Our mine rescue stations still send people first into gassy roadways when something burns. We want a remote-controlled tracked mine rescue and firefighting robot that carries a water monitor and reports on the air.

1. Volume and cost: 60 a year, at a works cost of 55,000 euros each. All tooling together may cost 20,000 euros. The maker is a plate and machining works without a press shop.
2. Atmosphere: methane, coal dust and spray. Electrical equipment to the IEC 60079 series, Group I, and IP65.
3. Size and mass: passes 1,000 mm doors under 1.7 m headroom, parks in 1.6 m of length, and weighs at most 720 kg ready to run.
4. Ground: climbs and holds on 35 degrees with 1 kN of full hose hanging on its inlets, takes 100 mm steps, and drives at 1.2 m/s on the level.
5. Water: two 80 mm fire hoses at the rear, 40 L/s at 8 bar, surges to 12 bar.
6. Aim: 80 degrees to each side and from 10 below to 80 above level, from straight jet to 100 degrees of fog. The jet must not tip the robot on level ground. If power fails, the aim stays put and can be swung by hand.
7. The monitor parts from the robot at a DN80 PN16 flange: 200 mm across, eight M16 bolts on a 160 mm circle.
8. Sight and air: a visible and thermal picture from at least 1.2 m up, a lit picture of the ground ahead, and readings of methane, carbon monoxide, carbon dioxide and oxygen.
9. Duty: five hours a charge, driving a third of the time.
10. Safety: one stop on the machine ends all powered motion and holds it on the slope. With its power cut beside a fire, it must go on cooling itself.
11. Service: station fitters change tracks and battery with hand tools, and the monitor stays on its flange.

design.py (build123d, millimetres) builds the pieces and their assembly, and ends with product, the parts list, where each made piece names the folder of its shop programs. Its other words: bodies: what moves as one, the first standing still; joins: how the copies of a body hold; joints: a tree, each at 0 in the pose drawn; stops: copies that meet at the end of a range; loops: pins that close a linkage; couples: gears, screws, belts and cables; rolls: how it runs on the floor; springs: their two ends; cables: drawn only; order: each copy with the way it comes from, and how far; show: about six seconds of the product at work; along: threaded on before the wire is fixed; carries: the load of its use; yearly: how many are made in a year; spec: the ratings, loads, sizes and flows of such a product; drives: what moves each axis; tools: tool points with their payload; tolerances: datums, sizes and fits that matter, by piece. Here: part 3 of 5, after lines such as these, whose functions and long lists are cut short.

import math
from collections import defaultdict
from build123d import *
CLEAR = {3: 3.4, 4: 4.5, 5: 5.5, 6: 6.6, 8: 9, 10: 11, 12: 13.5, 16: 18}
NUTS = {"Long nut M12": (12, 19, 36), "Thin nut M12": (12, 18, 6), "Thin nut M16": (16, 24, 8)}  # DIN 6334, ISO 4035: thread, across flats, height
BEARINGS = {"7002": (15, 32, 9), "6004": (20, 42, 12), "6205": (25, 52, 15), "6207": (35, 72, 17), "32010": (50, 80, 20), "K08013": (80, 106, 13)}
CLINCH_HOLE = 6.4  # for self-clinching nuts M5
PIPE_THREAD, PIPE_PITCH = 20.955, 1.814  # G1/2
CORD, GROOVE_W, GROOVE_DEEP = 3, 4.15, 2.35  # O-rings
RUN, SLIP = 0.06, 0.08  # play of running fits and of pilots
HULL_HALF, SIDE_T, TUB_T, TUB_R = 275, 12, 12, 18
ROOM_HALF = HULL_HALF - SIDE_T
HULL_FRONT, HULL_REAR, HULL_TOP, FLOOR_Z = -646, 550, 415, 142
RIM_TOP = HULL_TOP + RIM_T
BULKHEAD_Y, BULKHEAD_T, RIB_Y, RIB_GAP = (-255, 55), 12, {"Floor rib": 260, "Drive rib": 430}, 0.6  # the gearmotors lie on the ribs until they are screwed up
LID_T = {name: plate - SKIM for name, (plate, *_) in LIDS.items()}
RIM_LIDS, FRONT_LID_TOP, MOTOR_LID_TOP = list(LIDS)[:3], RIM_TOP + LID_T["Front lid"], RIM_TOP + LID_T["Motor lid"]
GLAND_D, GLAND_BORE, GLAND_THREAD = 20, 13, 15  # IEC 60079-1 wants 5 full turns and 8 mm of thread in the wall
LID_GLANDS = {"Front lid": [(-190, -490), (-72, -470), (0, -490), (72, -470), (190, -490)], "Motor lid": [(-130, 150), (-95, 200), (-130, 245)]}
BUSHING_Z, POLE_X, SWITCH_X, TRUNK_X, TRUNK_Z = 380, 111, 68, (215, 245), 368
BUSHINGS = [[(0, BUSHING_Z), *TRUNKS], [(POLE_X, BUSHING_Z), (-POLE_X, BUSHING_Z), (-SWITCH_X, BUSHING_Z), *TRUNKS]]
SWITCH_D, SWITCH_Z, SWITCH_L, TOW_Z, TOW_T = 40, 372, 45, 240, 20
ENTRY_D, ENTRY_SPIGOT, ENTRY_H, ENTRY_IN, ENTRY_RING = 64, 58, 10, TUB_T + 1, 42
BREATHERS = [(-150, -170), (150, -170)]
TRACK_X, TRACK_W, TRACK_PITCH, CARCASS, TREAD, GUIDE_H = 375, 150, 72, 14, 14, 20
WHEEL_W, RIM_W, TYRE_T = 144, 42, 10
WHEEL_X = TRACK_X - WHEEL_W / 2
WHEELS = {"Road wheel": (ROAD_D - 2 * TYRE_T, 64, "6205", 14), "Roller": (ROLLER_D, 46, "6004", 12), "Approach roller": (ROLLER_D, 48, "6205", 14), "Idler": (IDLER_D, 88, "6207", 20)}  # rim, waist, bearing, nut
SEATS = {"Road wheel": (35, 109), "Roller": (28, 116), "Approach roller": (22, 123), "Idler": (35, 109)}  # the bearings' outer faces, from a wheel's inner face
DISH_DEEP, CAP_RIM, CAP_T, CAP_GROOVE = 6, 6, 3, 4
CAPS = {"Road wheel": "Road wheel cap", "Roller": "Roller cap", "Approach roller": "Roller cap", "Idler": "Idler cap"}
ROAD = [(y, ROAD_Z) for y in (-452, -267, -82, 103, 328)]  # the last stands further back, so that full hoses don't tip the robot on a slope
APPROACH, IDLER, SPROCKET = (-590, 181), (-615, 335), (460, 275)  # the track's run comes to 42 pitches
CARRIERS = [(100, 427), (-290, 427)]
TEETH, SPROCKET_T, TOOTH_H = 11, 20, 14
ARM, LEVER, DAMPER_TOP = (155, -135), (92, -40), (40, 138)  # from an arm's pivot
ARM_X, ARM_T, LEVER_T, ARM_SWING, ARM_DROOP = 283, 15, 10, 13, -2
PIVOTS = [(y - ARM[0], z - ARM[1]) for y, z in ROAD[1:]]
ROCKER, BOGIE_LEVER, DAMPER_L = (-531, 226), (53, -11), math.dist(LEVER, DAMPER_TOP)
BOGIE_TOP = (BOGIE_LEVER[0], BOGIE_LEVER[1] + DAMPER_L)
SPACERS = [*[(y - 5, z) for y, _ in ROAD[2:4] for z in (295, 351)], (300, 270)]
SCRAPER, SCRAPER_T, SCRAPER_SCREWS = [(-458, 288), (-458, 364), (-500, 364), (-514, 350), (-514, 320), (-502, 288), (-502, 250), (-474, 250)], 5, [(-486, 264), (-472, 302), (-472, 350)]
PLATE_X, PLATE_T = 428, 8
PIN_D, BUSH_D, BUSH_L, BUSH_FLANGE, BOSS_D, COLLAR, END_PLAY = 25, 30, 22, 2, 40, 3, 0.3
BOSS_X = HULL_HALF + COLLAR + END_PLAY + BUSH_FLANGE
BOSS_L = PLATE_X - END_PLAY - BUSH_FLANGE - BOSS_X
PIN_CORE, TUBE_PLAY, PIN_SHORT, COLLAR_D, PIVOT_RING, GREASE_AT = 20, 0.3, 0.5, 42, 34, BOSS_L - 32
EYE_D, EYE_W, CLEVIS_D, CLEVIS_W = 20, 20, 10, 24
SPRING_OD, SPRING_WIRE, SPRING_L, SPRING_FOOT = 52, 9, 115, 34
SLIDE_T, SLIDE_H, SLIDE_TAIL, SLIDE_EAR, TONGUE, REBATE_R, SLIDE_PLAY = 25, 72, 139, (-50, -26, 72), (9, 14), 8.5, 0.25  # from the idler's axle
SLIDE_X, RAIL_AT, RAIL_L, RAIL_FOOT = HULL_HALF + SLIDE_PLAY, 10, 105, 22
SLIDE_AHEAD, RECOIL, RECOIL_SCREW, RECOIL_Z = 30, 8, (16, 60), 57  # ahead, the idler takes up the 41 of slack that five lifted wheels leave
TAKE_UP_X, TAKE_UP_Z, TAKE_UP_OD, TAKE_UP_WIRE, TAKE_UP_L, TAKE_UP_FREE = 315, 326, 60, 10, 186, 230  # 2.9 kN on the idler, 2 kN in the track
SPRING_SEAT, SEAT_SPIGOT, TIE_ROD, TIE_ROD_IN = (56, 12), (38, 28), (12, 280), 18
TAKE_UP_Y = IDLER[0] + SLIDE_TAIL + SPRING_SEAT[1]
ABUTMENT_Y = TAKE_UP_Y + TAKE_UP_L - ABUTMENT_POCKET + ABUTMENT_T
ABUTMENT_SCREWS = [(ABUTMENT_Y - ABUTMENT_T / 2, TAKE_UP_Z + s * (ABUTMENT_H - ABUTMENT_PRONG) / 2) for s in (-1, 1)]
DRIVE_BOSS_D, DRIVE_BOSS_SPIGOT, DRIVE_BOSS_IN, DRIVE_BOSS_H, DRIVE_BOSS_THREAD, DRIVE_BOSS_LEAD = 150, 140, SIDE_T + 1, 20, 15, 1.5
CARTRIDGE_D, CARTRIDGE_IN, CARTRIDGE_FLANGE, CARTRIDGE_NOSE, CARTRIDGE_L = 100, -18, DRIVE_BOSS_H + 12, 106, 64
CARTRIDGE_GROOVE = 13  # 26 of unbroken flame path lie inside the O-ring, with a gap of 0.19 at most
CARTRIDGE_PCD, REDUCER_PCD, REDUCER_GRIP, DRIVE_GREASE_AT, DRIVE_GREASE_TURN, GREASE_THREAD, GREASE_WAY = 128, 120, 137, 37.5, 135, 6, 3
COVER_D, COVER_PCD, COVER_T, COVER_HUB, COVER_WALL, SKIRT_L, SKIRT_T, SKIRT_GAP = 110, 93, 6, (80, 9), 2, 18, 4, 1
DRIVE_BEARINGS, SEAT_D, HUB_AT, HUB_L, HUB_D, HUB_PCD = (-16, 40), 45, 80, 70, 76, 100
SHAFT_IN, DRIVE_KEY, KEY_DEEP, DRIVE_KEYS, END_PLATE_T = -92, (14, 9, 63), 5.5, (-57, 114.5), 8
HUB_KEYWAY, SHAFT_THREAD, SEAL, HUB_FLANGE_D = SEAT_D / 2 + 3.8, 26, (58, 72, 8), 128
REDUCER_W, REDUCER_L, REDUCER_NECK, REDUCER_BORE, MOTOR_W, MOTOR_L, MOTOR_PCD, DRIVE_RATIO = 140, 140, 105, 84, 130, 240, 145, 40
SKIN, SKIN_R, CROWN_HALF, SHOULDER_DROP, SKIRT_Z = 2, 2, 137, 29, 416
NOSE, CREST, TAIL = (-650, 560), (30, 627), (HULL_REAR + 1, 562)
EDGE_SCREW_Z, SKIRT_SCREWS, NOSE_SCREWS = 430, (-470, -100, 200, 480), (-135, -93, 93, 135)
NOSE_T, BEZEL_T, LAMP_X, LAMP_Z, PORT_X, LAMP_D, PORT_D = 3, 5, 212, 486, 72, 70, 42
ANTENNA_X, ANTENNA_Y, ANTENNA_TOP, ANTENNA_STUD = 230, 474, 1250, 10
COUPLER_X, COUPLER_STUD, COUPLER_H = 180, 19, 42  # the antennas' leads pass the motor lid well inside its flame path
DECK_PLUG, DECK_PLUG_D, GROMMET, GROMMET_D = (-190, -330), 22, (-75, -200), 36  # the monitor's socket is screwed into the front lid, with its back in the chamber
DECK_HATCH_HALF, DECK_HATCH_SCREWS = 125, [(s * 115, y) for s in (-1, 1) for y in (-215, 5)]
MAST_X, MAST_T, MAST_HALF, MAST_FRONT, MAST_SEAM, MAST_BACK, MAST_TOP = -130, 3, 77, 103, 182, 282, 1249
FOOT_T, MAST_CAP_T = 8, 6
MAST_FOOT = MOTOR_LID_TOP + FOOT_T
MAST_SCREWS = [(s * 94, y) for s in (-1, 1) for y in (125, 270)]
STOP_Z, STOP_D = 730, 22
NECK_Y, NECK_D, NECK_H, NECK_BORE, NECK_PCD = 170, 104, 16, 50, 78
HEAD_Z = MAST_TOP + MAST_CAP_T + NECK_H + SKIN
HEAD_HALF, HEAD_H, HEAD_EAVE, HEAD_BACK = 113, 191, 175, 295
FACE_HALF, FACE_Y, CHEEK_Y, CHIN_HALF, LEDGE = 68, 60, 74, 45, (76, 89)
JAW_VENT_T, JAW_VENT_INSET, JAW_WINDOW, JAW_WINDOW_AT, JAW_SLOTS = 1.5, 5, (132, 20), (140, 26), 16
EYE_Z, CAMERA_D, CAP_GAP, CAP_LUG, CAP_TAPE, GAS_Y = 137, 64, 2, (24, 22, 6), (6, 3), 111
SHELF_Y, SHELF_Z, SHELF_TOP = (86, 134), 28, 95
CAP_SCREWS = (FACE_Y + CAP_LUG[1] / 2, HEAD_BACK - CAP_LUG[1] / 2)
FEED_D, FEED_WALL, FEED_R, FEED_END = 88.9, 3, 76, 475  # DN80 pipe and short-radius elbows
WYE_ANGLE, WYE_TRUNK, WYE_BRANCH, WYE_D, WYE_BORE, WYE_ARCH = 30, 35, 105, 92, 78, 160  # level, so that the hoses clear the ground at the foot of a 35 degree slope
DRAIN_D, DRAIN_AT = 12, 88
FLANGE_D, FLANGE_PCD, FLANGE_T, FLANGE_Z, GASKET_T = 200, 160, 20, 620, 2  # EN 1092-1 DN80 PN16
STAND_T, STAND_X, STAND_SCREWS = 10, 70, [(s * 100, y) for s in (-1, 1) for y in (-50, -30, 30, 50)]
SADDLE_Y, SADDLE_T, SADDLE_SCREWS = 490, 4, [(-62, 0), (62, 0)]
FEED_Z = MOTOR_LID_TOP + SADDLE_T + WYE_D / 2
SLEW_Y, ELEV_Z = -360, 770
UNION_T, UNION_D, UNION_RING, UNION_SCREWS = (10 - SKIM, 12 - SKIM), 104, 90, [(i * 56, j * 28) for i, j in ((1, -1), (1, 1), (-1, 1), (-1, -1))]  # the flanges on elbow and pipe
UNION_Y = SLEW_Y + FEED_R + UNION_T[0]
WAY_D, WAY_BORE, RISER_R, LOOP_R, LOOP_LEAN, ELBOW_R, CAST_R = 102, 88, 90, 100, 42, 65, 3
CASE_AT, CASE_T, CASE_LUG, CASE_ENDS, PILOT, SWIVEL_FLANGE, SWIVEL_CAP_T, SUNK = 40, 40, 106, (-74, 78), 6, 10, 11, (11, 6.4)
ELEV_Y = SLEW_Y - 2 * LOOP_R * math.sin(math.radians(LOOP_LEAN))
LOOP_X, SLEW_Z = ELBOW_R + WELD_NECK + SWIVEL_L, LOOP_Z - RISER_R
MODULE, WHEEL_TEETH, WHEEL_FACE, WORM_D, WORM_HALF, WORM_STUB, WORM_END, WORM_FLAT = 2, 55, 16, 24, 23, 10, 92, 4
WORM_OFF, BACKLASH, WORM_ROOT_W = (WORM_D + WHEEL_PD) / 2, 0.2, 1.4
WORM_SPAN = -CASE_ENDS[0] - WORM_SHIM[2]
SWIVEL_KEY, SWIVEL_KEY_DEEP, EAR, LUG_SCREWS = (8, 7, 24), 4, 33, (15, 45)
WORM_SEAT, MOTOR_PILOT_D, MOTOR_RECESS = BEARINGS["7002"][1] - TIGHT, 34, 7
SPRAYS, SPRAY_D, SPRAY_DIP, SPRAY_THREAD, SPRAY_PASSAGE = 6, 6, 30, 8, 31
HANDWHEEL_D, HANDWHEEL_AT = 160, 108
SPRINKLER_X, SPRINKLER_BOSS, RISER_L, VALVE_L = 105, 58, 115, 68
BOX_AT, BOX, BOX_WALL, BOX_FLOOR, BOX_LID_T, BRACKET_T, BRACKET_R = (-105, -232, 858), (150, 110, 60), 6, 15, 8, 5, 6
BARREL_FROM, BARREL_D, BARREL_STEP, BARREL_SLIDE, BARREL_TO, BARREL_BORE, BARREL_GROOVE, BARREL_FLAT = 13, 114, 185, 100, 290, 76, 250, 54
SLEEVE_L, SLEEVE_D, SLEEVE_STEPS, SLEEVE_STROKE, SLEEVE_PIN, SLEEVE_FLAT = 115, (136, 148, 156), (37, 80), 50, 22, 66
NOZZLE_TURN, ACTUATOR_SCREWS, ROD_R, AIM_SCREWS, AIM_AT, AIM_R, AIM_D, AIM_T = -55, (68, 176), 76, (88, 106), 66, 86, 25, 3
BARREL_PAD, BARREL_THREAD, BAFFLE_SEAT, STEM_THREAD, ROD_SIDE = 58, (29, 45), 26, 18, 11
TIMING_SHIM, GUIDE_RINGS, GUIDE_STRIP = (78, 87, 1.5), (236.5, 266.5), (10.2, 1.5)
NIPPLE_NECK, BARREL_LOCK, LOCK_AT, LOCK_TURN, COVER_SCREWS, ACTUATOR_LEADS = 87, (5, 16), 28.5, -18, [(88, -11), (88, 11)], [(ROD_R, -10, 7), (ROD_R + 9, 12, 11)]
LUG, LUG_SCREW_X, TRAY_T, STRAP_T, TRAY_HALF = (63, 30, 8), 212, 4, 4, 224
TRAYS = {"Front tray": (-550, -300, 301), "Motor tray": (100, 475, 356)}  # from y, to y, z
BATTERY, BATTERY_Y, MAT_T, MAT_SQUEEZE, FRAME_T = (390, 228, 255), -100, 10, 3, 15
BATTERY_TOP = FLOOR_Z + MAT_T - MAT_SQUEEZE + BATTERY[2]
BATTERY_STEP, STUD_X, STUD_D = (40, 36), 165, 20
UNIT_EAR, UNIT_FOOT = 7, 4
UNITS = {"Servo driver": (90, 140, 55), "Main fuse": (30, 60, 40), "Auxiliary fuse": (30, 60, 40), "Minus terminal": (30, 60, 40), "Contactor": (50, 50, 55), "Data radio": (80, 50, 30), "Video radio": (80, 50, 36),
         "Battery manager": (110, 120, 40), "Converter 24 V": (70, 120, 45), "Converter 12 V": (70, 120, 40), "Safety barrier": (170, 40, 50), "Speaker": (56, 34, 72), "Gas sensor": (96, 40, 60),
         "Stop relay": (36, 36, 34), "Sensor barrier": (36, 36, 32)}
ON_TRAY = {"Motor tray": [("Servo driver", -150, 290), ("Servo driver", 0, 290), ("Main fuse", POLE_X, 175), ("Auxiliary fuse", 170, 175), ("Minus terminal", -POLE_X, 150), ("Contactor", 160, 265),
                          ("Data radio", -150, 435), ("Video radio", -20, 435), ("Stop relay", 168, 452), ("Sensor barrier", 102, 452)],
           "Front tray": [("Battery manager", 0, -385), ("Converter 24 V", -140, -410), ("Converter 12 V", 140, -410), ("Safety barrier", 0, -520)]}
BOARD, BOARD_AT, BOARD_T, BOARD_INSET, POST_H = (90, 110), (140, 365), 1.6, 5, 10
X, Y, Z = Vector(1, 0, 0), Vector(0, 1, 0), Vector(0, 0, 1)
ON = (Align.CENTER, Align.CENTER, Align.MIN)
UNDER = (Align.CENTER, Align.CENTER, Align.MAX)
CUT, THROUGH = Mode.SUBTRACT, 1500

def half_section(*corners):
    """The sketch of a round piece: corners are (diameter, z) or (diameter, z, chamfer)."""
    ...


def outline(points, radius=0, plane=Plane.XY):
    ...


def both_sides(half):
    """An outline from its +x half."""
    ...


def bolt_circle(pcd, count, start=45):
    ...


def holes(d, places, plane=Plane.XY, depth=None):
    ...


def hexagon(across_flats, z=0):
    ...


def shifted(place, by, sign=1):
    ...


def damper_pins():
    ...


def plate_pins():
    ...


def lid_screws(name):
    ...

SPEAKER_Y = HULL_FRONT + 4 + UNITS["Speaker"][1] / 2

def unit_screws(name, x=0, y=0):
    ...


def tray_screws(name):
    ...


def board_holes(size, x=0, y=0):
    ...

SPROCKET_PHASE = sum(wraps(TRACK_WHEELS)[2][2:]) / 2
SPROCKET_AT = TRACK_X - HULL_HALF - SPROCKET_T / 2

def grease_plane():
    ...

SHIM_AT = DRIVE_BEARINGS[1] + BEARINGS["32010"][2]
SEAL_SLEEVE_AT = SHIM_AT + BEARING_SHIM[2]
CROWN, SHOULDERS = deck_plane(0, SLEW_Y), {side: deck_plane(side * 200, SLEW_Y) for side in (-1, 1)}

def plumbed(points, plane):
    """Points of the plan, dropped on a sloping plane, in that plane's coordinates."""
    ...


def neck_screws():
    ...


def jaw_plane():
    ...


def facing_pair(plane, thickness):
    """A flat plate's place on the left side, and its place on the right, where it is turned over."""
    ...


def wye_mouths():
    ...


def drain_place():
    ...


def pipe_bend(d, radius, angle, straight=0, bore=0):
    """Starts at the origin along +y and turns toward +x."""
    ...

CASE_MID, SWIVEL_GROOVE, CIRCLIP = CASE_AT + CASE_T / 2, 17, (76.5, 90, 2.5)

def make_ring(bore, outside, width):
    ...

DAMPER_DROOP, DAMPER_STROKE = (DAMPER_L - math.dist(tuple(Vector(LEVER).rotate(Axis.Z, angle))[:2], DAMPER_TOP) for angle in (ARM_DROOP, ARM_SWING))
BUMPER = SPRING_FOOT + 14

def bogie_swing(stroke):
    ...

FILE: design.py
def make_damper_tube():
    """Along z from the lower eye; the eyes lie along x."""
    mouth, seat = BUMPER + DAMPER_STROKE, SPRING_FOOT + SPRING_L
    with BuildPart() as tube:
        revolve(half_section((12.1, mouth), (32, mouth, 1), (32, seat), (SPRING_OD, seat), (SPRING_OD, seat + 6), (18, seat + 14), (18, DAMPER_L - 12), (0, DAMPER_L - 12), (0, seat), (12.1, seat)), Axis.Z)
        with Locations((0, 0, DAMPER_L)):
            Cylinder(16, EYE_W, rotation=(0, 90, 0))
        holes(EYE_D, [(0, DAMPER_L)], Plane.YZ)
    return tube.part


def make_damper_rod():
    with BuildPart() as rod:
        revolve(half_section((0, 24), (34, 24), (SPRING_OD, SPRING_FOOT - 5), (SPRING_OD, SPRING_FOOT), (30, SPRING_FOOT), (26, BUMPER), (12, BUMPER), (12, 120), (0, 120)), Axis.Z)
        Cylinder(11, CLEVIS_W, rotation=(0, 90, 0))
        Box(CLEVIS_W, 22, 24, align=ON)
        Box(LEVER_T + 1, 30, 44, mode=CUT)
        holes(CLEVIS_D, [(0, 0)], Plane.YZ)
    return rod.part


def make_damper_spring():
    return make_ring(SPRING_OD - 2 * SPRING_WIRE, SPRING_OD, SPRING_L)


def make_take_up_spring():
    return make_ring(TAKE_UP_OD - 2 * TAKE_UP_WIRE, TAKE_UP_OD, TAKE_UP_L)


def make_clevis_pin():
    d, groove = CLEVIS_D - RUN, CLEVIS_W + 0.2
    with BuildPart() as pin:
        revolve(half_section((0, -3), (15, -3, 0.5), (15, 0), (d, 0), (d, groove), (8, groove), (8, groove + 1.05), (d, groove + 1.05), (d, groove + 4, 0.6), (0, groove + 4)), Axis.Z)
    return pin.part


def make_e_clip():
    with BuildPart() as clip:
        add(make_ring(8, 16, 1))
        Box(8, 6.6, 1, align=(Align.MIN, Align.CENTER, Align.MIN), mode=CUT)
    return clip.part


MOTOR_FACE = Plane((-REDUCER_NECK, 0, -REDUCER_L / 2), x_dir=Z, z_dir=-X)


def make_reducer_case():
    """The output face lies on z = 0, the motor's flange toward -x."""
    with BuildPart() as case:
        with BuildSketch():
            RectangleRounded(REDUCER_W, REDUCER_W, 12)
        extrude(amount=-REDUCER_L)
        with BuildSketch(MOTOR_FACE):
            RectangleRounded(MOTOR_W, MOTOR_W, 12)
        extrude(amount=-22)
        with Locations(MOTOR_FACE):
            Cylinder(52, 45, align=UNDER)
            Hole(55, 5)
            Hole(20.05, REDUCER_NECK)
            with Locations((0, 0, -30)):
                Cylinder(26.05, 20.2, mode=CUT)
        Hole(CARTRIDGE_D / 2, 6)
        Hole(30, 10)
        with Locations((0, 0, -60)):
            Cylinder(35.05, 100.2, mode=CUT)
        holes(CLEAR[10], bolt_circle(REDUCER_PCD, 4))
        holes(18, bolt_circle(REDUCER_PCD, 4), Plane.XY.offset(-REDUCER_L), REDUCER_L - REDUCER_GRIP)
        holes(8, bolt_circle(MOTOR_PCD, 4), MOTOR_FACE, 18)
    return case.part


def make_reducer_output():
    with BuildPart() as hub:
        revolve(half_section((SEAT_D, -10, 1), (70, -10), (70, -110), (0, -110), (0, -REDUCER_BORE), (SEAT_D, -REDUCER_BORE)), Axis.Z)
        Box(2 * HUB_KEYWAY, DRIVE_KEY[0], REDUCER_BORE, align=UNDER, mode=CUT)
    return hub.part


def make_reducer_input():
    end = 36 - REDUCER_NECK
    with BuildPart() as pinion:
        revolve(half_section((22, -10, 1), (40, -10), (40, -20), (52, -20), (52, -40), (40, -40), (40, end), (0, end), (0, -52), (22, -52)), Axis.Z)
        Box(13.8, 6, 52, align=(Align.MIN, Align.CENTER, Align.MAX), mode=CUT)
    return pinion.part


def make_drive_motor():
    with BuildPart() as motor:
        with BuildSketch():
            RectangleRounded(MOTOR_W, MOTOR_W, 12)
        extrude(amount=12)
        with BuildSketch() as frame:
            Rectangle(MOTOR_W, MOTOR_W)
            chamfer(frame.vertices(), 39)
        extrude(amount=MOTOR_L - 30)
        Cylinder(55, MOTOR_L, align=ON)  # brake and encoder
        Cylinder(55 - SLIP / 2, 4, align=UNDER)
        Hole(15.05, MOTOR_L - 20)
        with Locations((0, 0, 95)):
            Cylinder(38.5, 140.2, mode=CUT)
        holes(CLEAR[8], bolt_circle(MOTOR_PCD, 4))
    return motor.part


def make_drive_rotor():
    with BuildPart() as rotor:
        revolve(half_section((0, -50), (22, -50, 1), (22, -4), (30, -4), (30, 25), (76, 25), (76, 165), (30, 165), (30, MOTOR_L - 20.1), (0, MOTOR_L - 20.1)), Axis.Z)
        with Locations((10.5, 0, -30)):
            Box(6, 6, 32)  # its key
    return rotor.part


def make_battery():
    """Its studs and sockets lie in steps of its top, and are reached through the hatch."""
    width, length, height = BATTERY
    with BuildPart() as battery:
        with BuildSketch():
            RectangleRounded(width, length, 8)
        extrude(amount=height)
        with Locations(*[(0, s * length / 2, height) for s in (-1, 1)]):
            Box(width, 2 * BATTERY_STEP[0], BATTERY_STEP[1], align=UNDER, mode=CUT)
        with Locations(*both_sides([(STUD_X, (length - BATTERY_STEP[0]) / 2, height - BATTERY_STEP[1])])):
            Cylinder(STUD_D / 2, 28, align=ON)
        with Locations(*[(s * STUD_X, s * 56, height + 8) for s in (-1, 1)]):
            Torus(14, 4, rotation=(90, 0, 0))  # lifting eyes
    return battery.part


def make_unit(name):
    """A cased module with two fixing ears."""
    width, length, height = UNITS[name]
    with BuildPart() as unit:
        Box(width, length, height, align=ON)
        fillet(unit.edges().filter_by(Axis.Z), 3)
        Box(width + 4 * UNIT_EAR, length - 8, UNIT_FOOT, align=ON)
        holes(CLEAR[5], unit_screws(name))
        if length > 100:
            with Locations((0, 0, height)), GridLocations(10, 0, width // 10 - 1, 1):
                Box(5, length - 50, 12, mode=CUT)  # cooling ribs
    return unit.part


def make_board_post():
    with BuildPart() as post:
        extrude(hexagon(5.5), POST_H)
        Cylinder(1.5, 6, align=UNDER)
        holes(3, [(0, 0)], Plane.XY.offset(POST_H), 7)
    return post.part


def make_gland(d, bore):
    with BuildPart() as gland:
        revolve(half_section((0, -GLAND_THREAD), (d, -GLAND_THREAD, 0.8), (d, 6), (d + 2, 6), (d + 2, 22, 3), (0, 22)), Axis.Z)
        extrude(hexagon(d + 4), 5)
        Hole(bore / 2)
    return gland.part


def make_breather():
    with BuildPart() as breather:
        revolve(half_section((0, -14), (GLAND_D, -14, 0.8), (GLAND_D, 8), (25, 8), (25, 20, 2), (0, 20)), Axis.Z)
        extrude(hexagon(27), 8)
    return breather.part


def make_deck_plug():
    with BuildPart() as plug:
        revolve(half_section((0, -14), (DECK_PLUG_D, -14, 1), (DECK_PLUG_D, 0), (30, 0), (30, 32, 3), (0, 32)), Axis.Z)
        with Locations(Pos(0, 0, 18) * Rot(-90, 0, 0)):
            Cylinder(9, 35, align=ON)
    return plug.part


PANE_T, BEZEL_H = 3, 5


def make_panel_unit(d, bezel, length, pane):
    """A lamp, camera or sensor with a threaded barrel, its bezel on z = 0."""
    floor = BEZEL_H - PANE_T - 1
    with BuildPart() as unit:
        revolve(half_section((0, -length), (d, -length, 2), (d, 0), (bezel, 0), (bezel, BEZEL_H, 1.5), (pane, BEZEL_H, 0.8), (pane, floor), (0, floor)), Axis.Z)
    return unit.part


def make_pane(d, lenses=0):
    with BuildPart() as pane:
        Cylinder(d / 2, PANE_T, align=ON)
        if lenses:
            with Locations(*[(x, y, PANE_T) for x, y in [(0, 0), *bolt_circle(0.6 * d, lenses)]]):
                Cone(d / 8, d / 14, 1.5, align=ON)
    return pane.part


def make_stop_button():
    with BuildPart() as button:
        revolve(half_section((0, -30), (STOP_D, -30, 1), (STOP_D, 0), (29, 0), (29, 4), (20, 4), (20, 8), (34, 8), (34, 16, 4), (0, 16)), Axis.Z)
    return button.part


def make_wall_unit(handle):
    with BuildPart() as unit:
        revolve(half_section((0, -SWITCH_L), (SWITCH_D, -SWITCH_L, 1), (SWITCH_D, 0), (54, 0), (54, 14, 3), (0, 14)), Axis.Z)
        with Locations((0, 0, 14)):
            Box(50, 10, 14, align=ON) if handle else Cylinder(20, 10, align=ON)
    return unit.part


def make_antenna(coil):
    """The whip screws on a base, which stands in a blind thread of the motor lid."""
    top, base, z = ANTENNA_TOP - MOTOR_LID_TOP, 185, coil - MOTOR_LID_TOP
    with BuildPart() as antenna:
        revolve(half_section((0, -ANTENNA_STUD), (10, -ANTENNA_STUD, 0.8), (10, 0), (18, 0), (18, 102), (13, 108), (13, base), (6, base + 8), (5, z - 22), (9, z - 20), (9, z + 20), (4, z + 22), (3, top), (0, top)), Axis.Z)
        extrude(hexagon(22), 32)
    return antenna.part


def make_antenna_coupler():
    """Its 12 turns of M20 x 1.5 are the flame path; a coax plugs into each end."""
    with BuildPart() as coupler:
        revolve(half_section((0, -COUPLER_STUD), (GLAND_D, -COUPLER_STUD, 0.8), (GLAND_D, 30, 1), (11, 30), (11, COUPLER_H), (0, COUPLER_H)), Axis.Z)
        extrude(hexagon(24), 24)
    return coupler.part


def make_stub_antenna():
    with BuildPart() as antenna:
        revolve(half_section((0, -BOX_LID_T), (6, -BOX_LID_T), (6, 0), (11, 0), (11, 14), (9, 16), (8, 66, 2), (0, 66)), Axis.Z)
    return antenna.part


def make_feed_elbow():
    return pipe_bend(FEED_D, FEED_R, 90, bore=FEED_D - 2 * FEED_WALL)


def make_drain_cock():
    with BuildPart() as cock:
        revolve(half_section((0, -7), (DRAIN_D, -7, 0.8), (DRAIN_D, 22), (9, 22), (9, 30), (0, 30)), Axis.Z)
        extrude(hexagon(17), 8)
        with Locations((0, 0, 18)):
            Box(32, 4, 8)  # its wings
    return cock.part


def make_spray_nozzle():
    with BuildPart() as nozzle:
        extrude(hexagon(8), 4)
        Cylinder(SPRAY_D / 2, 6, align=UNDER)
        Hole(0.8)
    return nozzle.part


def make_guide_ring():
    width, thickness = GUIDE_STRIP
    with BuildPart() as ring:
        add(make_ring(BARREL_SLIDE - 2 * thickness, BARREL_SLIDE - RUN, width - 0.2))
        Box(BARREL_SLIDE, 3, width, align=(Align.MIN, Align.CENTER, Align.MIN), mode=CUT)
    return ring.part


def make_hose_coupling():
    with BuildPart() as coupling:
        revolve(half_section((72, 0), (88, 0), (88, 22), (104, 26), (104, 40, 2), (90, 40), (90, 58), (96, 58), (92, 72), (72, 72)), Axis.Z)
    return coupling.part


GEARMOTOR_PILOT, GEARHEAD_L = CASE_ENDS[1] - WORM_SPAN, 60


def make_slew_motor():
    with BuildPart() as motor:
        extrude(outline([(-38.5, -27), (45, -27), (45, 27), (-38.5, 27)], 8), GEARHEAD_L, dir=Z)
        with Locations(Pos(45, 0, 33) * Rot(0, 90, 0)):
            add(Solid.revolve(half_section((0, 0), (52, 0), (52, 130), (57, 130), (57, 155, 3), (0, 155)), 360, Axis.Z))
        Cylinder((MOTOR_PILOT_D - SLIP) / 2, GEARMOTOR_PILOT, align=UNDER)
        Hole(12, GEARMOTOR_PILOT)
        with Locations((0, 0, 30)):
            Cylinder(15.5, 20.2, mode=CUT)
        Hole(9.05)
        holes(CLEAR[5], both_sides([(EAR, 0)]))
    return motor.part


def make_elevation_motor():
    with BuildPart() as motor:
        revolve(half_section((0, 0), (40, 0), (40, 6), (50, 8), (50, 48), (44, 50), (44, 78), (56, 84), (56, 133), (0, 133)), Axis.Z)
        fillet(motor.edges().sort_by(Axis.Z)[-1], 20)
        with BuildSketch():
            RectangleRounded(2 * EAR + 11, CASE_T + 2, 6)
        extrude(amount=6)
        Cylinder((MOTOR_PILOT_D - SLIP) / 2, GEARMOTOR_PILOT, align=UNDER)
        Hole(12, GEARMOTOR_PILOT)
        with Locations((0, 0, 30)):
            Cylinder(15.5, 20.2, mode=CUT)
        Hole(9.05, GEARHEAD_L + 0.1)
        holes(CLEAR[5], both_sides([(EAR, 0)]))
    return motor.part


def make_gearmotor_output(override):
    with BuildPart() as shaft:
        revolve(half_section((0, 0), (18, 0), (18, 20), (30, 20), (30, 40), (18, 40), (18, GEARHEAD_L), (0, GEARHEAD_L)), Axis.Z)
        with BuildSketch():
            Circle(WORM_STUB / 2)
            with Locations((WORM_FLAT + 2.02, 0)):
                Rectangle(4, WORM_STUB, mode=CUT)
        extrude(amount=16, mode=CUT)
        if override:
            with Locations((0, 0, GEARHEAD_L)):
                Cylinder((14 - SLIP) / 2, HANDWHEEL_AT - GEARHEAD_L, align=ON)
            holes(4, [(0, HANDWHEEL_AT - 20)], Plane.XZ)
    return shaft.part


def make_handwheel():
    rim = HANDWHEEL_D / 2 - 8
    with BuildPart() as handwheel:
        Torus(rim, 8)
        with PolarLocations(rim / 2, 3, 10):
            Box(rim, 14, 8)
        revolve(half_section((0, -28), (28, -28), (28, 8, 2), (0, 8)), Axis.Z)
        Hole(7)
        holes(4, [(0, -20)], Plane.XZ, 15)
    return handwheel.part


def make_lead_socket():
    with BuildPart() as socket:
        extrude(outline([(7, -26), (53, -26), (53, 8), (7, 8)], 3), 4, dir=Z)
        with Locations((28, -24, 13)):
            Cylinder(12, 34, rotation=(0, 90, 0))
        holes(CLEAR[5], [(x, 0) for x in LUG_SCREWS])
    return socket.part


def make_sprinkler_valve():
    with BuildPart() as valve:
        revolve(half_section((PIPE_THREAD, 0), (42, 0, 2), (42, VALVE_L, 2), (PIPE_THREAD, VALVE_L), (PIPE_THREAD, VALVE_L - 17), (12, VALVE_L - 17), (12, 17), (PIPE_THREAD, 17)), Axis.Z)
        with Locations((0, 34, VALVE_L / 2 - 8)):
            Box(30, 36, 32)  # coil
    return valve.part


ACTUATOR_ENDS = (ACTUATOR_SCREWS[0] + 7, ACTUATOR_SCREWS[1] - 7)


def make_sleeve_actuator():
    """x points away from the barrel."""
    (low, high), (foot, top) = ACTUATOR_SCREWS, ACTUATOR_ENDS
    with BuildPart() as actuator:
        section = outline([(BARREL_FLAT, -19), (ROD_R + 18, -19), (ROD_R + 18, 19), (BARREL_FLAT, 19)], 7)
        extrude(Pos(0, 0, foot) * section, top - foot, dir=Z)
        for z in (foot + 14, top - 6):
            extrude(Pos(0, 0, z) * (section - offset(section, -0.8)), 1, dir=Z, mode=CUT)  # seams of its end covers
        with Locations((ROD_R + 18, 0, (foot + top) / 2 + 4)), GridLocations(0, 12, 1, 2):
            Box(3, 6, top - foot - 30, mode=CUT)  # flutes
        for x, y, d in ACTUATOR_LEADS:
            with Locations((x, y, foot - 12)):
                add(make_ring(d + 0.6, d + 3, 12))  # glands
        holes(5, COVER_SCREWS, Plane.XY.offset(top), 10)
        with Locations((BARREL_FLAT + 2, 0, (low + high) / 2)):
            Box(4, 22, high - low + 14)
        holes(CLEAR[5], [(0, z) for z in ACTUATOR_SCREWS], Plane.YZ)
        holes(10.1, [(ROD_R, ROD_SIDE)], Plane.XY.offset(high), 85)
    return actuator.part


def make_actuator_rod():
    pin = BARREL_STEP + SLEEVE_PIN
    with BuildPart() as rod:
        with Locations((ROD_R, ROD_SIDE, pin)):
            Cylinder(5, pin - ACTUATOR_SCREWS[1] + 85, align=UNDER)
        with Locations((SLEEVE_FLAT, 5, pin)):
            Box(17, 26, 16, align=(Align.MIN, Align.CENTER, Align.CENTER))
        holes(CLEAR[6], [(0, pin)], Plane.YZ)
    return rod.part


def make_aiming_camera():
    with BuildPart() as camera:
        revolve(half_section((0, -66), (24, -66), (38, -52), (38, 0), (AIM_D, 0), (AIM_D, 10, 0.8), (18, 10), (18, 8), (0, 8)), Axis.Z)
    return camera.part


def make_clinch_nut():
    with BuildPart() as nut:
        revolve(half_section((5, -0.9), (CLINCH_HOLE, -0.9), (CLINCH_HOLE, 0), (8.7, 0), (8.7, 2), (5, 2)), Axis.Z)
    return nut.part

def make_cap_tape():
    """Stuck under the rim of the head's cap, and trimmed round the two lugs."""
    (width, thickness), side = CAP_TAPE, HEAD_HALF + SKIN
    roof = both_sides([(side, HEAD_EAVE + CAP_GAP), (FACE_HALF, HEAD_H + CAP_GAP)])
    with BuildPart() as tape:
        with BuildSketch() as rim:
            add(outline(both_sides([(FACE_HALF, FACE_Y - SKIN), (side, CHEEK_Y - SKIN), (side, HEAD_BACK + SKIN)])))
            offset(rim.sketch, -width, mode=CUT)
            with Locations(*[(0, y) for y in CAP_SCREWS]):
                Rectangle(CAP_LUG[0] + 1, CAP_LUG[1], mode=CUT)
        extrude(amount=2 * HEAD_H)
        extrude(outline([*roof, *[(x, z - thickness) for x, z in reversed(roof)]], plane=Plane.XZ), 2 * HEAD_BACK, dir=Y, mode=Mode.INTERSECT)
    return tape.part


def make_grommet():
    with BuildPart() as grommet:
        revolve(half_section((8, -3), (GROMMET_D + 8, -3, 1.5), (GROMMET_D + 8, 0), (GROMMET_D, 0), (GROMMET_D, SKIN), (GROMMET_D + 8, SKIN), (GROMMET_D + 8, SKIN + 3, 1.5), (8, SKIN + 3)), Axis.Z)
    return grommet.part


def make_flange_gasket():
    with BuildPart() as gasket:
        add(make_ring(89, FLANGE_D - 2, GASKET_T))
        holes(CLEAR[16], bolt_circle(FLANGE_PCD, 8, 22.5))
    return gasket.part


def make_circlip():
    with BuildPart() as clip:
        add(make_ring(*CIRCLIP))
        Box(CIRCLIP[1], 8, 10, align=(Align.MIN, Align.CENTER, Align.CENTER), mode=CUT)
    return clip.part


def make_dowel(d, length):
    with BuildPart() as dowel:
        revolve(half_section((0, 0), (d, 0, 0.4), (d, length, 0.4), (0, length)), Axis.Z)
    return dowel.part


# ================================================================ Places, in the order of assembly

PLACES, BODIES = defaultdict(list), defaultdict(list, hull=[])
ORDER, JOINS, JOINTS, STOPS, LOOPS, COUPLES, SPRINGS, DRIVES = [], [], [], [], [], [], [], []


def frame(origin, z=Z, x=None):
    return Location(Plane(origin, x_dir=x or (Y if abs(Vector(z).X) > 0.9 else X), z_dir=z))


def up(at):
    return at.z_axis.direction


def over(at):
    return at * Rot(180, 0, 0)


def lift(z):
    return Pos(0, 0, z)


def spread(at, places, z=0):
    return [at * Pos(x, y, z) for x, y in places]


def copy_at(piece, at, body="hull"):
    PLACES[piece].append(at)
    BODIES[body].append(f"{piece}-{len(PLACES[piece])}")
    return BODIES[body][-1]


def step(steps, names, way, travel):
    steps.append({"put": names, "from": [round(v, 6) for v in way], "travel": travel} if steps else {"put": names})


def put(steps, piece, at, body="hull", way=None, travel=60, **joins):
    """One copy or several, coming in along their own z; joins are given as weld="Other-1"."""
    places = at if isinstance(at, list) else [at]
    names = [copy_at(piece, place, body) for place in places]
    step(steps, names, way or up(places[0]), travel)
    for how, others in joins.items():
        JOINS.extend([name, other, how] for name in names for other in ([others] if isinstance(others, str) else others))
    return names if isinstance(at, list) else names[0]


def put_unit(steps, parts, way, travel=60):
    names = [copy_at(*part) for part in parts]
    step(steps, names, way, travel)
    return names


def put_group(steps, name, aside, way, travel):
    steps += [{"group": name, "steps": aside}]
    step(steps, ["@" + name], way, travel)


def put_bearing(steps, number, at, inner, outer, way, travel=40):
    return put_unit(steps, [(f"Bearing {number} inner ring", at, inner), (f"Bearing {number} outer ring", at, outer)], way, travel)


def seat(rings, shaft, housing):
    JOINS.extend([[rings[0], shaft, "press"], [rings[1], housing, "press"]])


def joint(name, on, at, axis, kind="hinge", **words):
    JOINTS.append({"name": name, "type": kind, "on": on, "moves": words.pop("moves", name), "at": list(at), "axis": list(axis), **words})


def outward(s, x, place):
    """z points out of the robot's side."""
    return frame((s * x, *place), s * X, Y)


def beside(s, x, thickness, place=(0, 0)):
    """A plate drawn in (y, z), from x outward."""
    return frame((s * x - thickness * (s < 0), *place), X, Y)


def weld_hull():
    tub = put(ORDER, "Hull tub", Pos())
    put(ORDER, "Battery frame", Pos(0, BATTERY_Y, FLOOR_Z), travel=300, weld=tub)
    walls = [put(ORDER, name, frame((0, y + BULKHEAD_T / 2, 0), -Y), way=Z, travel=300, weld=tub) for name, y in zip(("Front bulkhead", "Rear bulkhead"), BULKHEAD_Y)]
    ribs = [put(ORDER, name, frame((0, y + BULKHEAD_T / 2, 0), -Y), way=Z, travel=300, weld=tub) for name, y in RIB_Y.items()]
    put(ORDER, "Entry boss", [frame((s * SWITCH_X, HULL_REAR, SWITCH_Z), Y) for s in (-1, 1)], weld=tub)
    put(ORDER, "Tow eye", Pos(0, HULL_REAR, TOW_Z), way=Y, weld=tub)
    lugs = [(y, TRAYS[name][2]) for name in TRAYS for _, y in tray_screws(name)[:2]] + [(BATTERY_Y, BATTERY_TOP)]
    sides = []
    for s in (-1, 1):
        side = put(ORDER, "Hull side", beside(s, ROOM_HALF, SIDE_T), way=s * X, weld=[tub, *ribs, *walls])
        put(ORDER, "Tray lug", [frame((s * LUG_SCREW_X, y, z), Z, s * X) for y, z in lugs], travel=150, weld=side)
        put(ORDER, "Drive boss", outward(s, HULL_HALF, SPROCKET), weld=side)
        put(ORDER, "Slide rail", [outward(s, HULL_HALF, IDLER) * Pos(RAIL_AT + RAIL_L / 2, 0) * Rot(0, 0, turn) for turn in (0, 180)], weld=side)
        put(ORDER, "Spring abutment", frame((s * TAKE_UP_X, ABUTMENT_Y, TAKE_UP_Z), -Y, s * X), way=s * X, weld=side)
        for piece, places in (("Pivot pin", [ROCKER, *PIVOTS]), ("Damper pin", damper_pins()), ("Plate spacer", SPACERS)):
            put(ORDER, piece, [outward(s, HULL_HALF, p) for p in places], weld=side)
        put(ORDER, "Carrier axle", [outward(s, WHEEL_X, p) for p in CARRIERS], weld=side)
        sides.append(side)
    put(ORDER, "Hull rim", lift(HULL_TOP), weld=[tub, *walls, *sides])


def fit_wheel(kind, name, s, place, on):
    at, aside, (_, _, number, nut) = outward(s, WHEEL_X, place), [], WHEELS[kind]
    twin = tread = put(aside, kind, at, name)
    width, (seat_in, seat_out) = BEARINGS[number][2], SEATS[kind]
    first = put_bearing(aside, number, at * lift(seat_in), on, name, -s * X, 60)
    put(aside, kind + " spacer", at * lift(seat_in + width), on, travel=120)
    second = put_bearing(aside, number, at * lift(seat_out - width), on, name, s * X, 60)
    JOINS.extend([outer, twin, "press"] for _, outer in (first, second))
    if kind == "Road wheel":
        for z, way in ((0, -s * X), (WHEEL_W - RIM_W, s * X)):
            tread = put(aside, "Tyre", at * lift(z), name, way, glue=twin)
    put_group(ORDER, name, aside, s * X, 160)
    put(ORDER, f"Locknut M{nut}", at * lift(seat_out), on)
    put(ORDER, CAPS[kind], at * lift(WHEEL_W - DISH_DEEP), name, press=twin)
    joint(name, on, (s * TRACK_X, *place), X)
    side, number = name.split()[0], 1 + (s > 0)
    COUPLES.append({"follows": name, "drive": f"{side} sprocket", "between": [tread, f"Sprocket-{number}"], "belt": f"Track-{number}"})


def fit_damper(aside, kind, name, s, arm, eye, top):
    """Its clevis is pinned to the arm on the bench."""
    low, high = Vector(s * TRACK_X, *eye), Vector(s * TRACK_X, *top)
    at = frame(low, (high - low).normalized(), X)
    tube, rod, spring = put_unit(aside, [(kind + " tube", at, name + " tube"), (kind + " rod", at, name + " rod"), (kind + " spring", at * lift(SPRING_FOOT), name + " tube")], Y, 40)
    pin = outward(s, TRACK_X - CLEVIS_W / 2, eye)
    put(aside, "Clevis pin", pin, name + " rod", -s * X, 35)
    put(aside, "E-clip", pin * lift(CLEVIS_W + 0.2), name + " rod", -Y, 15)
    joint(name + " tube", "hull", high, X, range=[-8, 8])
    joint(name + " rod", name + " tube", low, up(at), "slide", range=[DAMPER_DROOP, DAMPER_STROKE])
    LOOPS.append({"between": [name + " rod", arm], "at": list(low), "axis": list(X)})
    SPRINGS.append({"copy": spring, "from": [name + " rod", list(low + up(at) * SPRING_FOOT)], "to": [name + " tube", list(low + up(at) * (SPRING_FOOT + SPRING_L))]})
    return [rod, tube]


def fit_arm(name, s, pivot, plates, axles, swing, grease_dip, kind, damper, eye, top):
    at, aside = outward(s, BOSS_X, pivot) * Rot(0, 0, -s * grease_dip), []
    boss = put(aside, "Arm boss", at, name)
    welded = [put(aside, piece, beside(s, x, t, pivot), name, -s * X, 120, weld=boss) for piece, x, t in zip(plates, (TRACK_X - LEVER_T / 2, ARM_X), (LEVER_T, ARM_T))]
    for piece, place in axles:
        put(aside, piece, outward(s, WHEEL_X, place), name, weld=welded[-1])
    for place in (at, over(at * lift(BOSS_L))):
        put(aside, "Pivot bush", place, name, -up(place), 30, press=boss)
        put(aside, "Pivot O-ring", place * lift(-CORD / 2), name, -up(place), 30)  # keeps grit out, and lets old grease by
    put(aside, "Grease nipple", at * frame((BOSS_D / 2, 0, GREASE_AT), X, Z), name, travel=20)
    joint(name, "hull", (s * TRACK_X, *pivot), X, range=swing)  # the track follows the wheels, and its tension ends their droop
    STOPS.append({"joint": name, "at": swing[1], "between": fit_damper(aside, kind, damper, s, name, shifted(pivot, eye), shifted(pivot, top))})
    put(ORDER, "Pivot sleeve", outward(s, HULL_HALF + COLLAR, pivot), travel=170)
    put_group(ORDER, name, aside, s * X, 170)
    put(ORDER, "Damper sleeve", outward(s, PLATE_X, shifted(pivot, top)))


def fit_tensioner(side, s):
    """The spring keeps the track taut as the wheels lift. The long nut ends the idler's way ahead; wound up, with the recoil screws backed off, it draws the idler 30 back."""
    name, aside, at = f"{side} tensioner", [], outward(s, SLIDE_X, IDLER)
    axis, nut_at = frame((s * TAKE_UP_X, TAKE_UP_Y, TAKE_UP_Z), Y), ABUTMENT_Y + SLIDE_AHEAD - TAKE_UP_Y
    slide = put(aside, "Idler slide", at, name)
    put(aside, "Idler axle", outward(s, WHEEL_X, IDLER), name, weld=slide)
    put(aside, "Spring seat", axis, name, weld=slide)
    put(aside, "Tie rod with thread lock", axis * lift(SEAT_SPIGOT[1] - TIE_ROD_IN), name)
    ears = [at * frame((SLIDE_EAR[0], y, SLIDE_T / 2), -X) for y in (RECOIL_Z, -RECOIL_Z)]
    screws = put(aside, "Recoil screw", [ear * lift(SLIDE_EAR[0] + RECOIL_SCREW[1] + RECOIL - RAIL_AT) for ear in ears], name)
    put(aside, "Thin nut M16", ears, name)
    spring = put(ORDER, "Take-up spring", axis, way=-Y, travel=380)
    put_group(ORDER, name, aside, -Y, 480)
    nut = put(ORDER, "Long nut M12", axis * lift(nut_at), name, travel=62)
    put(ORDER, "Thin nut M12", axis * lift(nut_at + NUTS["Long nut M12"][2]), name, travel=30)
    joint(name, "hull", (at * Pos(RAIL_AT + RAIL_L / 2, 0, TONGUE[1] / 2)).position, -Y, "slide", range=[-RECOIL, SLIDE_AHEAD])
    number = 1 + (s > 0)
    STOPS.extend([{"joint": name, "at": -RECOIL, "between": [screws[0], f"Slide rail-{2 * number - 1}"]}, {"joint": name, "at": SLIDE_AHEAD, "between": [nut, f"Spring abutment-{number}"]}])
    SPRINGS.append({"copy": spring, "from": [name, list(axis.position)], "to": ["hull", list((axis * lift(TAKE_UP_L)).position)]})


def fit_running_gear(side, s):
    fit_tensioner(side, s)
    for k, pivot in enumerate(PIVOTS, 2):
        fit_arm(f"{side} arm {k}", s, pivot, ("Damper lever", "Swing arm"), [("Road axle", shifted(pivot, ARM))], [ARM_DROOP, ARM_SWING], 20,
                "End damper" if pivot == PIVOTS[-1] else "Damper", f"{side} damper {k}", LEVER, DAMPER_TOP)
    fit_arm(f"{side} bogie", s, ROCKER, ("Bogie lever", "Bogie rocker"), [("Road axle", ROAD[0]), ("Approach axle", APPROACH)], [bogie_swing(DAMPER_DROOP), bogie_swing(DAMPER_STROKE)], 90,
            "End damper", f"{side} damper 1", BOGIE_LEVER, BOGIE_TOP)
    fit_wheel("Road wheel", f"{side} wheel 1", s, ROAD[0], f"{side} bogie")
    fit_wheel("Approach roller", f"{side} approach roller", s, APPROACH, f"{side} bogie")
    for k, place in enumerate(ROAD[1:], 2):
        fit_wheel("Road wheel", f"{side} wheel {k}", s, place, f"{side} arm {k}")
    for k, place in enumerate(CARRIERS, 1):
        fit_wheel("Roller", f"{side} carrier roller {k}", s, place, "hull")
    fit_wheel("Idler", f"{side} idler", s, IDLER, f"{side} tensioner")
    put(ORDER, "Side plate", beside(s, PLATE_X, PLATE_T), way=s * X)
    put(ORDER, "Screw M10x20 with thread lock", [outward(s, PLATE_X + PLATE_T, p) for p in plate_pins() + ABUTMENT_SCREWS])


def fit_track(s):
    ORDER.append({"put": [copy_at("Track", frame((s * TRACK_X, 0, 0), X, Y))], "in_place": "wound"})  # endless: with the idler drawn back it has 40 of slack, and its guide lugs need 35 to cross the rim
    put(ORDER, "Idler scraper", beside(s, PLATE_X + PLATE_T, SCRAPER_T), way=s * X)
    put(ORDER, "Screw M8x16 with thread lock", [outward(s, PLATE_X + PLATE_T + SCRAPER_T, p) for p in SCRAPER_SCREWS])


def fit_drive(side, s):
    body, rotor, aside = f"{side} sprocket", f"{side} rotor", []
    at = outward(s, HULL_HALF, SPROCKET)
    turned, face = at * Rot(0, 0, s * math.degrees(SPROCKET_PHASE)), at * lift(-DRIVE_BOSS_IN) * MOTOR_FACE.location
    _, output, pinion = put_unit(aside, [("Reducer case", at * lift(-DRIVE_BOSS_IN)), ("Reducer output", turned * lift(-DRIVE_BOSS_IN), body), ("Reducer input", face, rotor)], Z)
    motor = put_unit(aside, [("Drive motor", face), ("Drive rotor", face, rotor)], -Y)
    put(aside, "Screw M8x25 with thread lock", spread(face, bolt_circle(MOTOR_PCD, 4), 12))
    ORDER.extend([{"group": f"{side} gearmotor", "steps": aside}, {"put": [f"@{side} gearmotor"], "path": [[-s * 70, 0, 0], [0, -21, 0], [0, 0, 260]]}])
    aside, cupped, (inboard, outboard) = [], [], (at * lift(z) for z in DRIVE_BEARINGS)
    cartridge = put(cupped, "Bearing cartridge", at)
    for place, way in ((inboard, -s * X), (outboard, s * X)):
        put(cupped, "Bearing 32010 outer ring", place, way=way, travel=40, press=cartridge)
    shaft = put(aside, "Sprocket shaft", turned, body)  # it stands on the anvil with its inner end while a tube presses each cone on
    put(aside, "Bearing 32010 inner ring", inboard, body, travel=180, press=shaft)
    put_group(aside, f"{side} cartridge with cups", cupped, s * X, 180)
    put(aside, "Bearing 32010 inner ring", outboard, body, travel=120, press=shaft)
    put(aside, "Bearing shim", at * lift(SHIM_AT), body, travel=100)  # peeled until the shaft floats 0.03 to 0.08 with its hub screwed up
    sleeve = put(aside, "Seal sleeve", at * lift(SEAL_SLEEVE_AT), body, travel=100, glue=shaft)
    put(aside, "Cartridge O-ring", at * lift(CARTRIDGE_GROOVE + GROOVE_W / 2), way=-s * X, travel=120)
    put(aside, "Grease nipple", at * grease_plane().location, travel=30)
    sealed = []
    cover = put(sealed, "Seal cover", at * lift(CARTRIDGE_L))  # on flange sealant; the lip faces out, so that fresh grease flushes it
    put(sealed, "Shaft seal", at * lift(CARTRIDGE_L + COVER_HUB[1] - COVER_WALL - SEAL[2]), way=-s * X, press=cover)  # its rubber rim is 0.3 oversize
    put_group(aside, f"{side} seal cover", sealed, s * X, 100)
    put(aside, "V-ring", at * lift(HUB_AT), body, travel=100, press=sleeve)
    put(aside, "Screw M6x16 with thread lock", spread(at, bolt_circle(COVER_PCD, 4, 0), CARTRIDGE_L + COVER_T))
    for z in DRIVE_KEYS:
        for way in (X, -X):
            put(aside, "Drive key", turned * frame(way * (SEAT_D / 2 - KEY_DEEP) + Z * z, way, Z), body, travel=20, press=shaft)  # a P9 keyseat, drawn size on size
    put_group(ORDER, f"{side} cartridge", aside, s * X, 120)
    put(ORDER, "Screw M10x25 with thread lock", spread(at, bolt_circle(CARTRIDGE_PCD, 4, 0), CARTRIDGE_FLANGE))
    bolts = [copy_at("Screw M10x150 with thread lock", place) for place in spread(over(at), bolt_circle(REDUCER_PCD, 4), DRIVE_BOSS_IN + REDUCER_GRIP)]
    ORDER.append({"put": bolts, "path": [[-s * 155, 0, 0], [0, -26, 0], [0, 0, 260]]})
    put(ORDER, "Sprocket hub", turned * lift(HUB_AT), body, travel=100)
    put(ORDER, "End plate", turned * lift(HUB_AT + HUB_L), body)
    put(ORDER, "Screw M12x30 with thread lock", turned * lift(HUB_AT + HUB_L + END_PLATE_T), body)
    put(ORDER, "Sprocket", turned * lift(SPROCKET_AT), body, travel=100)
    put(ORDER, "Screw M10x30 with thread lock", spread(turned, bolt_circle(HUB_PCD, 6, 30), SPROCKET_AT + SPROCKET_T), body)
    joint(body, "hull", (s * TRACK_X, *SPROCKET), X)
    joint(rotor, "hull", face.position, Y)
    COUPLES.append({"follows": rotor, "drive": body, "ratio": s * DRIVE_RATIO, "between": [pinion, output], "unit": True})
    DRIVES.append({"joint": body, "by": motor, "rated": 355, "peak": 570, "speed": 600, "brake": True})  # the driver's current limit sets the peak; the brake holds 480


def fit_unit(steps, name, at, travel=160):
    put(steps, name, at, travel=travel)
    put(steps, "Screw M5x10 with thread lock", spread(at, unit_screws(name), UNIT_FOOT), travel=travel)


def fit_board(steps, name, at, size, body="hull"):
    put(steps, "Board post", spread(at, board_holes(size)), body, travel=100)
    put(steps, name, at * lift(POST_H), body, travel=100)
    put(steps, "Screw M3x6 with thread lock", spread(at, board_holes(size), POST_H + BOARD_T), body, travel=100)


BOARD_PLACE = Pos(*BOARD_AT, TRAYS["Motor tray"][2] + TRAY_T) * Rot(0, 0, 180)
DECK_PLUG_AT = Pos(*DECK_PLUG, FRONT_LID_TOP)


def fit_electrics():
    for y, places, way in zip(BULKHEAD_Y, BUSHINGS, (-1, 1)):
        for x, z in sorted(places, key=lambda p: -abs(p[0])):
            ORDER.append({"put": [copy_at("Gland M20", frame((x, y + way * BULKHEAD_T / 2, z), way * Y))], "path": [[0, way * (GLAND_THREAD + 4), 0], [-x / 4, way * 43, 0], [0, 0, 150]]})
    for piece, x in (("Main switch", SWITCH_X), ("Charging port", -SWITCH_X)):
        at = frame((x, HULL_REAR, SWITCH_Z), Y)
        put(ORDER, "Entry O-ring", at * lift(ENTRY_H - GROOVE_DEEP + CORD / 2))
        put(ORDER, piece, at * lift(ENTRY_H))
        put(ORDER, "Ring nut M40", over(at * lift(-ENTRY_IN)))  # locks the thread
    put(ORDER, "Battery mat", Pos(0, BATTERY_Y, FLOOR_Z), travel=320)
    put(ORDER, "Battery", Pos(0, BATTERY_Y, BATTERY_TOP - BATTERY[2]), travel=320)
    put(ORDER, "Battery strap", Pos(0, BATTERY_Y, BATTERY_TOP))
    put(ORDER, "Screw M6x12 with thread lock", [Pos(s * LUG_SCREW_X, BATTERY_Y, BATTERY_TOP + STRAP_T) for s in (-1, 1)])
    for name, (_, _, z) in TRAYS.items():
        put(ORDER, name, lift(z), travel=160)
        put(ORDER, "Screw M6x12 with thread lock", spread(lift(z + TRAY_T), tray_screws(name)), travel=160)
        for unit, x, y in ON_TRAY[name]:
            fit_unit(ORDER, unit, Pos(x, y, z + TRAY_T))
    fit_board(ORDER, "Control board", BOARD_PLACE, BOARD)
    for name, z, screw in (("Front lid", RIM_TOP, "Screw M10x25 with thread lock"), ("Battery lid", RIM_TOP, "Screw M10x25 with thread lock"),
                           ("Motor lid", RIM_TOP, "Screw M10x30 with thread lock"), ("Service lid", MOTOR_LID_TOP, "Screw M8x20 with thread lock")):
        put(ORDER, name + " seal", lift(z + GROOVE_DEEP - CORD / 2))
        put(ORDER, name, lift(z))
        put(ORDER, screw, spread(lift(z + LID_T[name]), lid_screws(name)))
        if name in LID_GLANDS:
            put(ORDER, "Gland M20", spread(lift(z + LID_T[name]), LID_GLANDS[name]))
    put(ORDER, "Breather", spread(lift(RIM_TOP + LID_T["Battery lid"]), BREATHERS))  # for the gas of a venting cell
    put(ORDER, "Deck plug", DECK_PLUG_AT)  # on thread sealant; its 9 turns are the flame path
    put(ORDER, "Antenna coupler", spread(lift(MOTOR_LID_TOP), both_sides([(COUPLER_X, ANTENNA_Y)])))  # on thread sealant
    for s, piece in ((-1, "Data antenna"), (1, "Video antenna")):
        put(ORDER, piece, Pos(s * ANTENNA_X, ANTENNA_Y, MOTOR_LID_TOP))


WYE_AT, UNION_AT = Pos(0, FEED_END, FEED_Z), frame((0, UNION_Y, FEED_Z), Y)


def fit_stand():
    aside = []
    flange = put(aside, "Feed flange", Pos(0, SLEW_Y, FLANGE_Z))
    elbow = put(aside, "Feed elbow", frame((0, SLEW_Y, FEED_Z + FEED_R), -X, Y), way=-Z, weld=flange)
    put(aside, "Elbow flange", over(UNION_AT), way=Y, weld=elbow)
    cheeks = put(aside, "Stand cheek", [beside(s, STAND_X - STAND_T, STAND_T, (SLEW_Y, FRONT_LID_TOP + STAND_T)) for s in (-1, 1)], way=-Z, weld=flange)
    put(aside, "Stand foot", Pos(0, SLEW_Y, FRONT_LID_TOP), way=-Z, weld=cheeks)
    put_group(ORDER, "monitor stand", aside, Z, 200)
    put(ORDER, "Screw M6x16 with thread lock", spread(Pos(0, SLEW_Y, FRONT_LID_TOP + STAND_T), STAND_SCREWS))


def fit_feed_pipe():
    """It goes in, and comes out, with the monitor in place."""
    aside = []
    pipe = put(aside, "Feed pipe", UNION_AT * lift(UNION_T[1]))
    put(aside, "Pipe flange", UNION_AT, way=-Y, weld=pipe)
    fork = put(aside, "Inlet wye", WYE_AT, way=Y, weld=pipe)
    put(aside, "Pipe saddle", Pos(0, SADDLE_Y, MOTOR_LID_TOP), way=-Z, weld=fork)
    for mouth in wye_mouths():
        put(aside, "Hose coupling", WYE_AT * mouth * lift(WYE_BRANCH), weld=fork)  # level with the feed pipe, it stands a little above the tail
    put(aside, "Drain cock", WYE_AT * drain_place())  # on thread sealant
    put(aside, "Feed O-ring", UNION_AT * lift(GROOVE_DEEP - CORD / 2), way=-Y)
    ORDER.extend([{"group": "feed pipe", "steps": aside}, {"put": ["@feed pipe"], "path": [[0, 5, 0], [0, 0, 15], [0, 25, 0], [0, 0, 90], [0, 200, 0], [0, 0, 200]]}])
    for at in spread(UNION_AT, UNION_SCREWS, UNION_T[1]):
        ORDER.append({"put": [copy_at("Screw M8x20 with thread lock", at)], "path": [[0, 25, 0], [math.copysign(TRACK_X, at.position.X), 0, 0]]})
    put(ORDER, "Screw M8x12 with thread lock", spread(Pos(0, SADDLE_Y, MOTOR_LID_TOP + SADDLE_T), SADDLE_SCREWS))


def fit_window(steps, piece, pane, nut, at, wall):
    unit = put_unit(steps, [(piece, at), (pane, at * lift(BEZEL_H - PANE_T - 1))], up(at), 120)
    put(steps, nut, over(at * lift(-wall)), travel=100)
    return unit


def fit_body():
    mast, aside = Pos(MAST_X, 0, 0), []
    foot = put(aside, "Mast foot", mast * lift(MOTOR_LID_TOP))
    back = put(aside, "Mast back", mast, weld=foot)
    front = put(aside, "Mast front", mast, way=-Y, weld=[foot, back])
    put(aside, "Mast cap", mast * lift(MAST_TOP), weld=[front, back])
    put(aside, "Deck tongue", Pos(), way=-Y, weld=front)
    put(aside, "Gland M20", mast * Pos(0, NECK_Y, MAST_TOP + MAST_CAP_T))  # the head's two leads hang from it
    put(aside, "Stop button", frame((MAST_X, MAST_FRONT - MAST_T, STOP_Z), -Y))
    aside.append({"put": [copy_at("Ring nut M22", frame((MAST_X, MAST_FRONT, STOP_Z), Y))], "path": [[0, 60, 0], [0, 0, -320]]})
    put_group(ORDER, "mast", aside, Z, 60)
    put(ORDER, "Screw M8x16 with thread lock", spread(mast, MAST_SCREWS, MAST_FOOT))
    fit_stand()
    fit_unit(ORDER, "Speaker", Pos(0, SPEAKER_Y, RIM_TOP))
    nose, aside = frame((0, HULL_FRONT, 0), -Y), []
    put(aside, "Nose panel", nose)
    put(aside, "Nose bezel", nose * lift(NOSE_T))
    for s in (-1, 1):
        fit_window(aside, "Headlight", "Headlight lens", "Ring nut M70", nose * Pos(s * LAMP_X, LAMP_Z, NOSE_T), NOSE_T)
    for piece, s in (("Driving camera", -1), ("Range sensor", 1)):
        fit_window(aside, piece, piece + " window", "Ring nut M42", nose * Pos(s * PORT_X, LAMP_Z, NOSE_T + BEZEL_T), NOSE_T + BEZEL_T)
    put_group(ORDER, "nose", aside, -Y, 80)
    put(ORDER, "Button screw M6x12 with thread lock", spread(nose, [(x, EDGE_SCREW_Z) for x in NOSE_SCREWS], NOSE_T))


def fit_decks():
    """They go on, and come off, with the monitor in place."""
    crown, screws, aside = CROWN.location, plumbed(DECK_HATCH_SCREWS, CROWN), []
    front = put(aside, "Front deck", Pos())
    put(aside, "Deck rib", [frame((0, CREST[0], 0), -s * Y, s * X) for s in (-1, 1)], way=-Z, weld=front)
    put(aside, "Plinth", Pos(0, SLEW_Y, 0), weld=front)
    put(aside, "Clinch nut", [over(at) for at in spread(crown, screws)], press=front)
    for piece in ("Right vent", "Left vent"):
        put(aside, piece, Pos(), glue=front)
    put(aside, "Scoop floor", [plane.location for plane in facing_pair(SHOULDERS[1].offset(-SKIN), SKIN)], way=-Z, glue=front)
    ORDER.extend([{"group": "front deck", "steps": aside}, {"put": ["@front deck"], "path": [[0, -6, 0], [0, 0, 28], [0, -720, 0]]}])
    aside = []
    cover = put(aside, "Deck hatch", crown * lift(SKIN))
    put(aside, "Plinth back", Pos(0, SLEW_Y, 0), weld=cover)
    put(aside, "Grommet", spread(crown, plumbed([GROMMET], CROWN), SKIN), snap=cover)
    ORDER.extend([{"group": "deck hatch", "steps": aside}, {"put": ["@deck hatch"], "path": [[0, 0, 65], [0, 60, 0], [480, 0, 0]]}])
    put(ORDER, "Button screw M5x8 with thread lock", spread(crown, screws, 2 * SKIN), travel=20)
    aside = []
    back = put(aside, "Rear deck", Pos())
    put(aside, "Tail panel", frame((0, TAIL[0] + SKIN + 0.3, 0), -Y), way=Y, weld=back)
    put_group(ORDER, "rear deck", aside, Z, 860)
    for s in (-1, 1):
        put(ORDER, "Button screw M6x12 with thread lock", [outward(s, HULL_HALF + SKIN, (y, EDGE_SCREW_Z)) for y in SKIRT_SCREWS])


def fit_head():
    head, aside, nutted = Pos(MAST_X, 0, HEAD_Z), [], []
    shell = put(aside, "Head shell", head)
    shelf = put(nutted, "Sensor shelf", head, weld=shell)
    put(nutted, "Clinch nut", [over(at) for at in spread(head, unit_screws("Gas sensor", 0, GAS_Y), SHELF_Z - SKIN)], press=shelf)
    put_group(aside, "sensor shelf", nutted, Z, 180)
    chin = put(aside, "Head chin", head, way=-Y, weld=shell)
    put(aside, "Head ledge", head, way=Z, weld=chin)
    face = put(aside, "Head face", head, way=-Y, weld=[shell, chin])
    back = put(aside, "Head back", head * frame((0, HEAD_BACK + SKIN + 0.2, 0), -Y), way=Y, weld=shell)
    for y, wall in zip(CAP_SCREWS, (face, back)):
        put(aside, "Cap lug", head * Pos(0, y, HEAD_H + CAP_GAP), weld=wall)
    put(aside, "Jaw vent", [head * plane.location for plane in facing_pair(jaw_plane().offset(SKIN), JAW_VENT_T)], way=-Z, glue=shell)
    put(ORDER, "Neck", Pos(MAST_X, NECK_Y, MAST_TOP + MAST_CAP_T))
    put_group(ORDER, "head", aside, Z, 60)
    put(ORDER, "Screw M6x25 with thread lock", spread(head, neck_screws()), travel=220)
    fit_unit(ORDER, "Gas sensor", head * Pos(0, GAS_Y, SHELF_Z), 220)
    fit_window(ORDER, "Head camera", "Head camera window", "Ring nut M64", head * frame((0, FACE_Y - SKIN, EYE_Z), -Y), SKIN)
    aside = []
    cap = put(aside, "Head cap", head)
    put(aside, "Cap tape", head, way=-Z, glue=cap)
    put_group(ORDER, "head cap", aside, Z, 60)
    put(ORDER, "Button screw M5x8 with thread lock", [head * Pos(0, y, HEAD_H + CAP_GAP + SKIN) for y in CAP_SCREWS])


SLEW_AT, ELEV_AT = frame((0, SLEW_Y, SLEW_Z), -Z, Y), frame((LOOP_X, ELEV_Y, ELEV_Z), -X, -Y)
SLEW_CASE, ELEV_CASE = over(SLEW_AT * lift(CASE_MID)), ELEV_AT * lift(CASE_MID)
WORM_AT = frame((WORM_OFF, 0, 0), Y, -X)
NOZZLE_AT = Pos(0, ELEV_Y, ELEV_Z + ELBOW_R) * Rot(0, 0, NOZZLE_TURN)
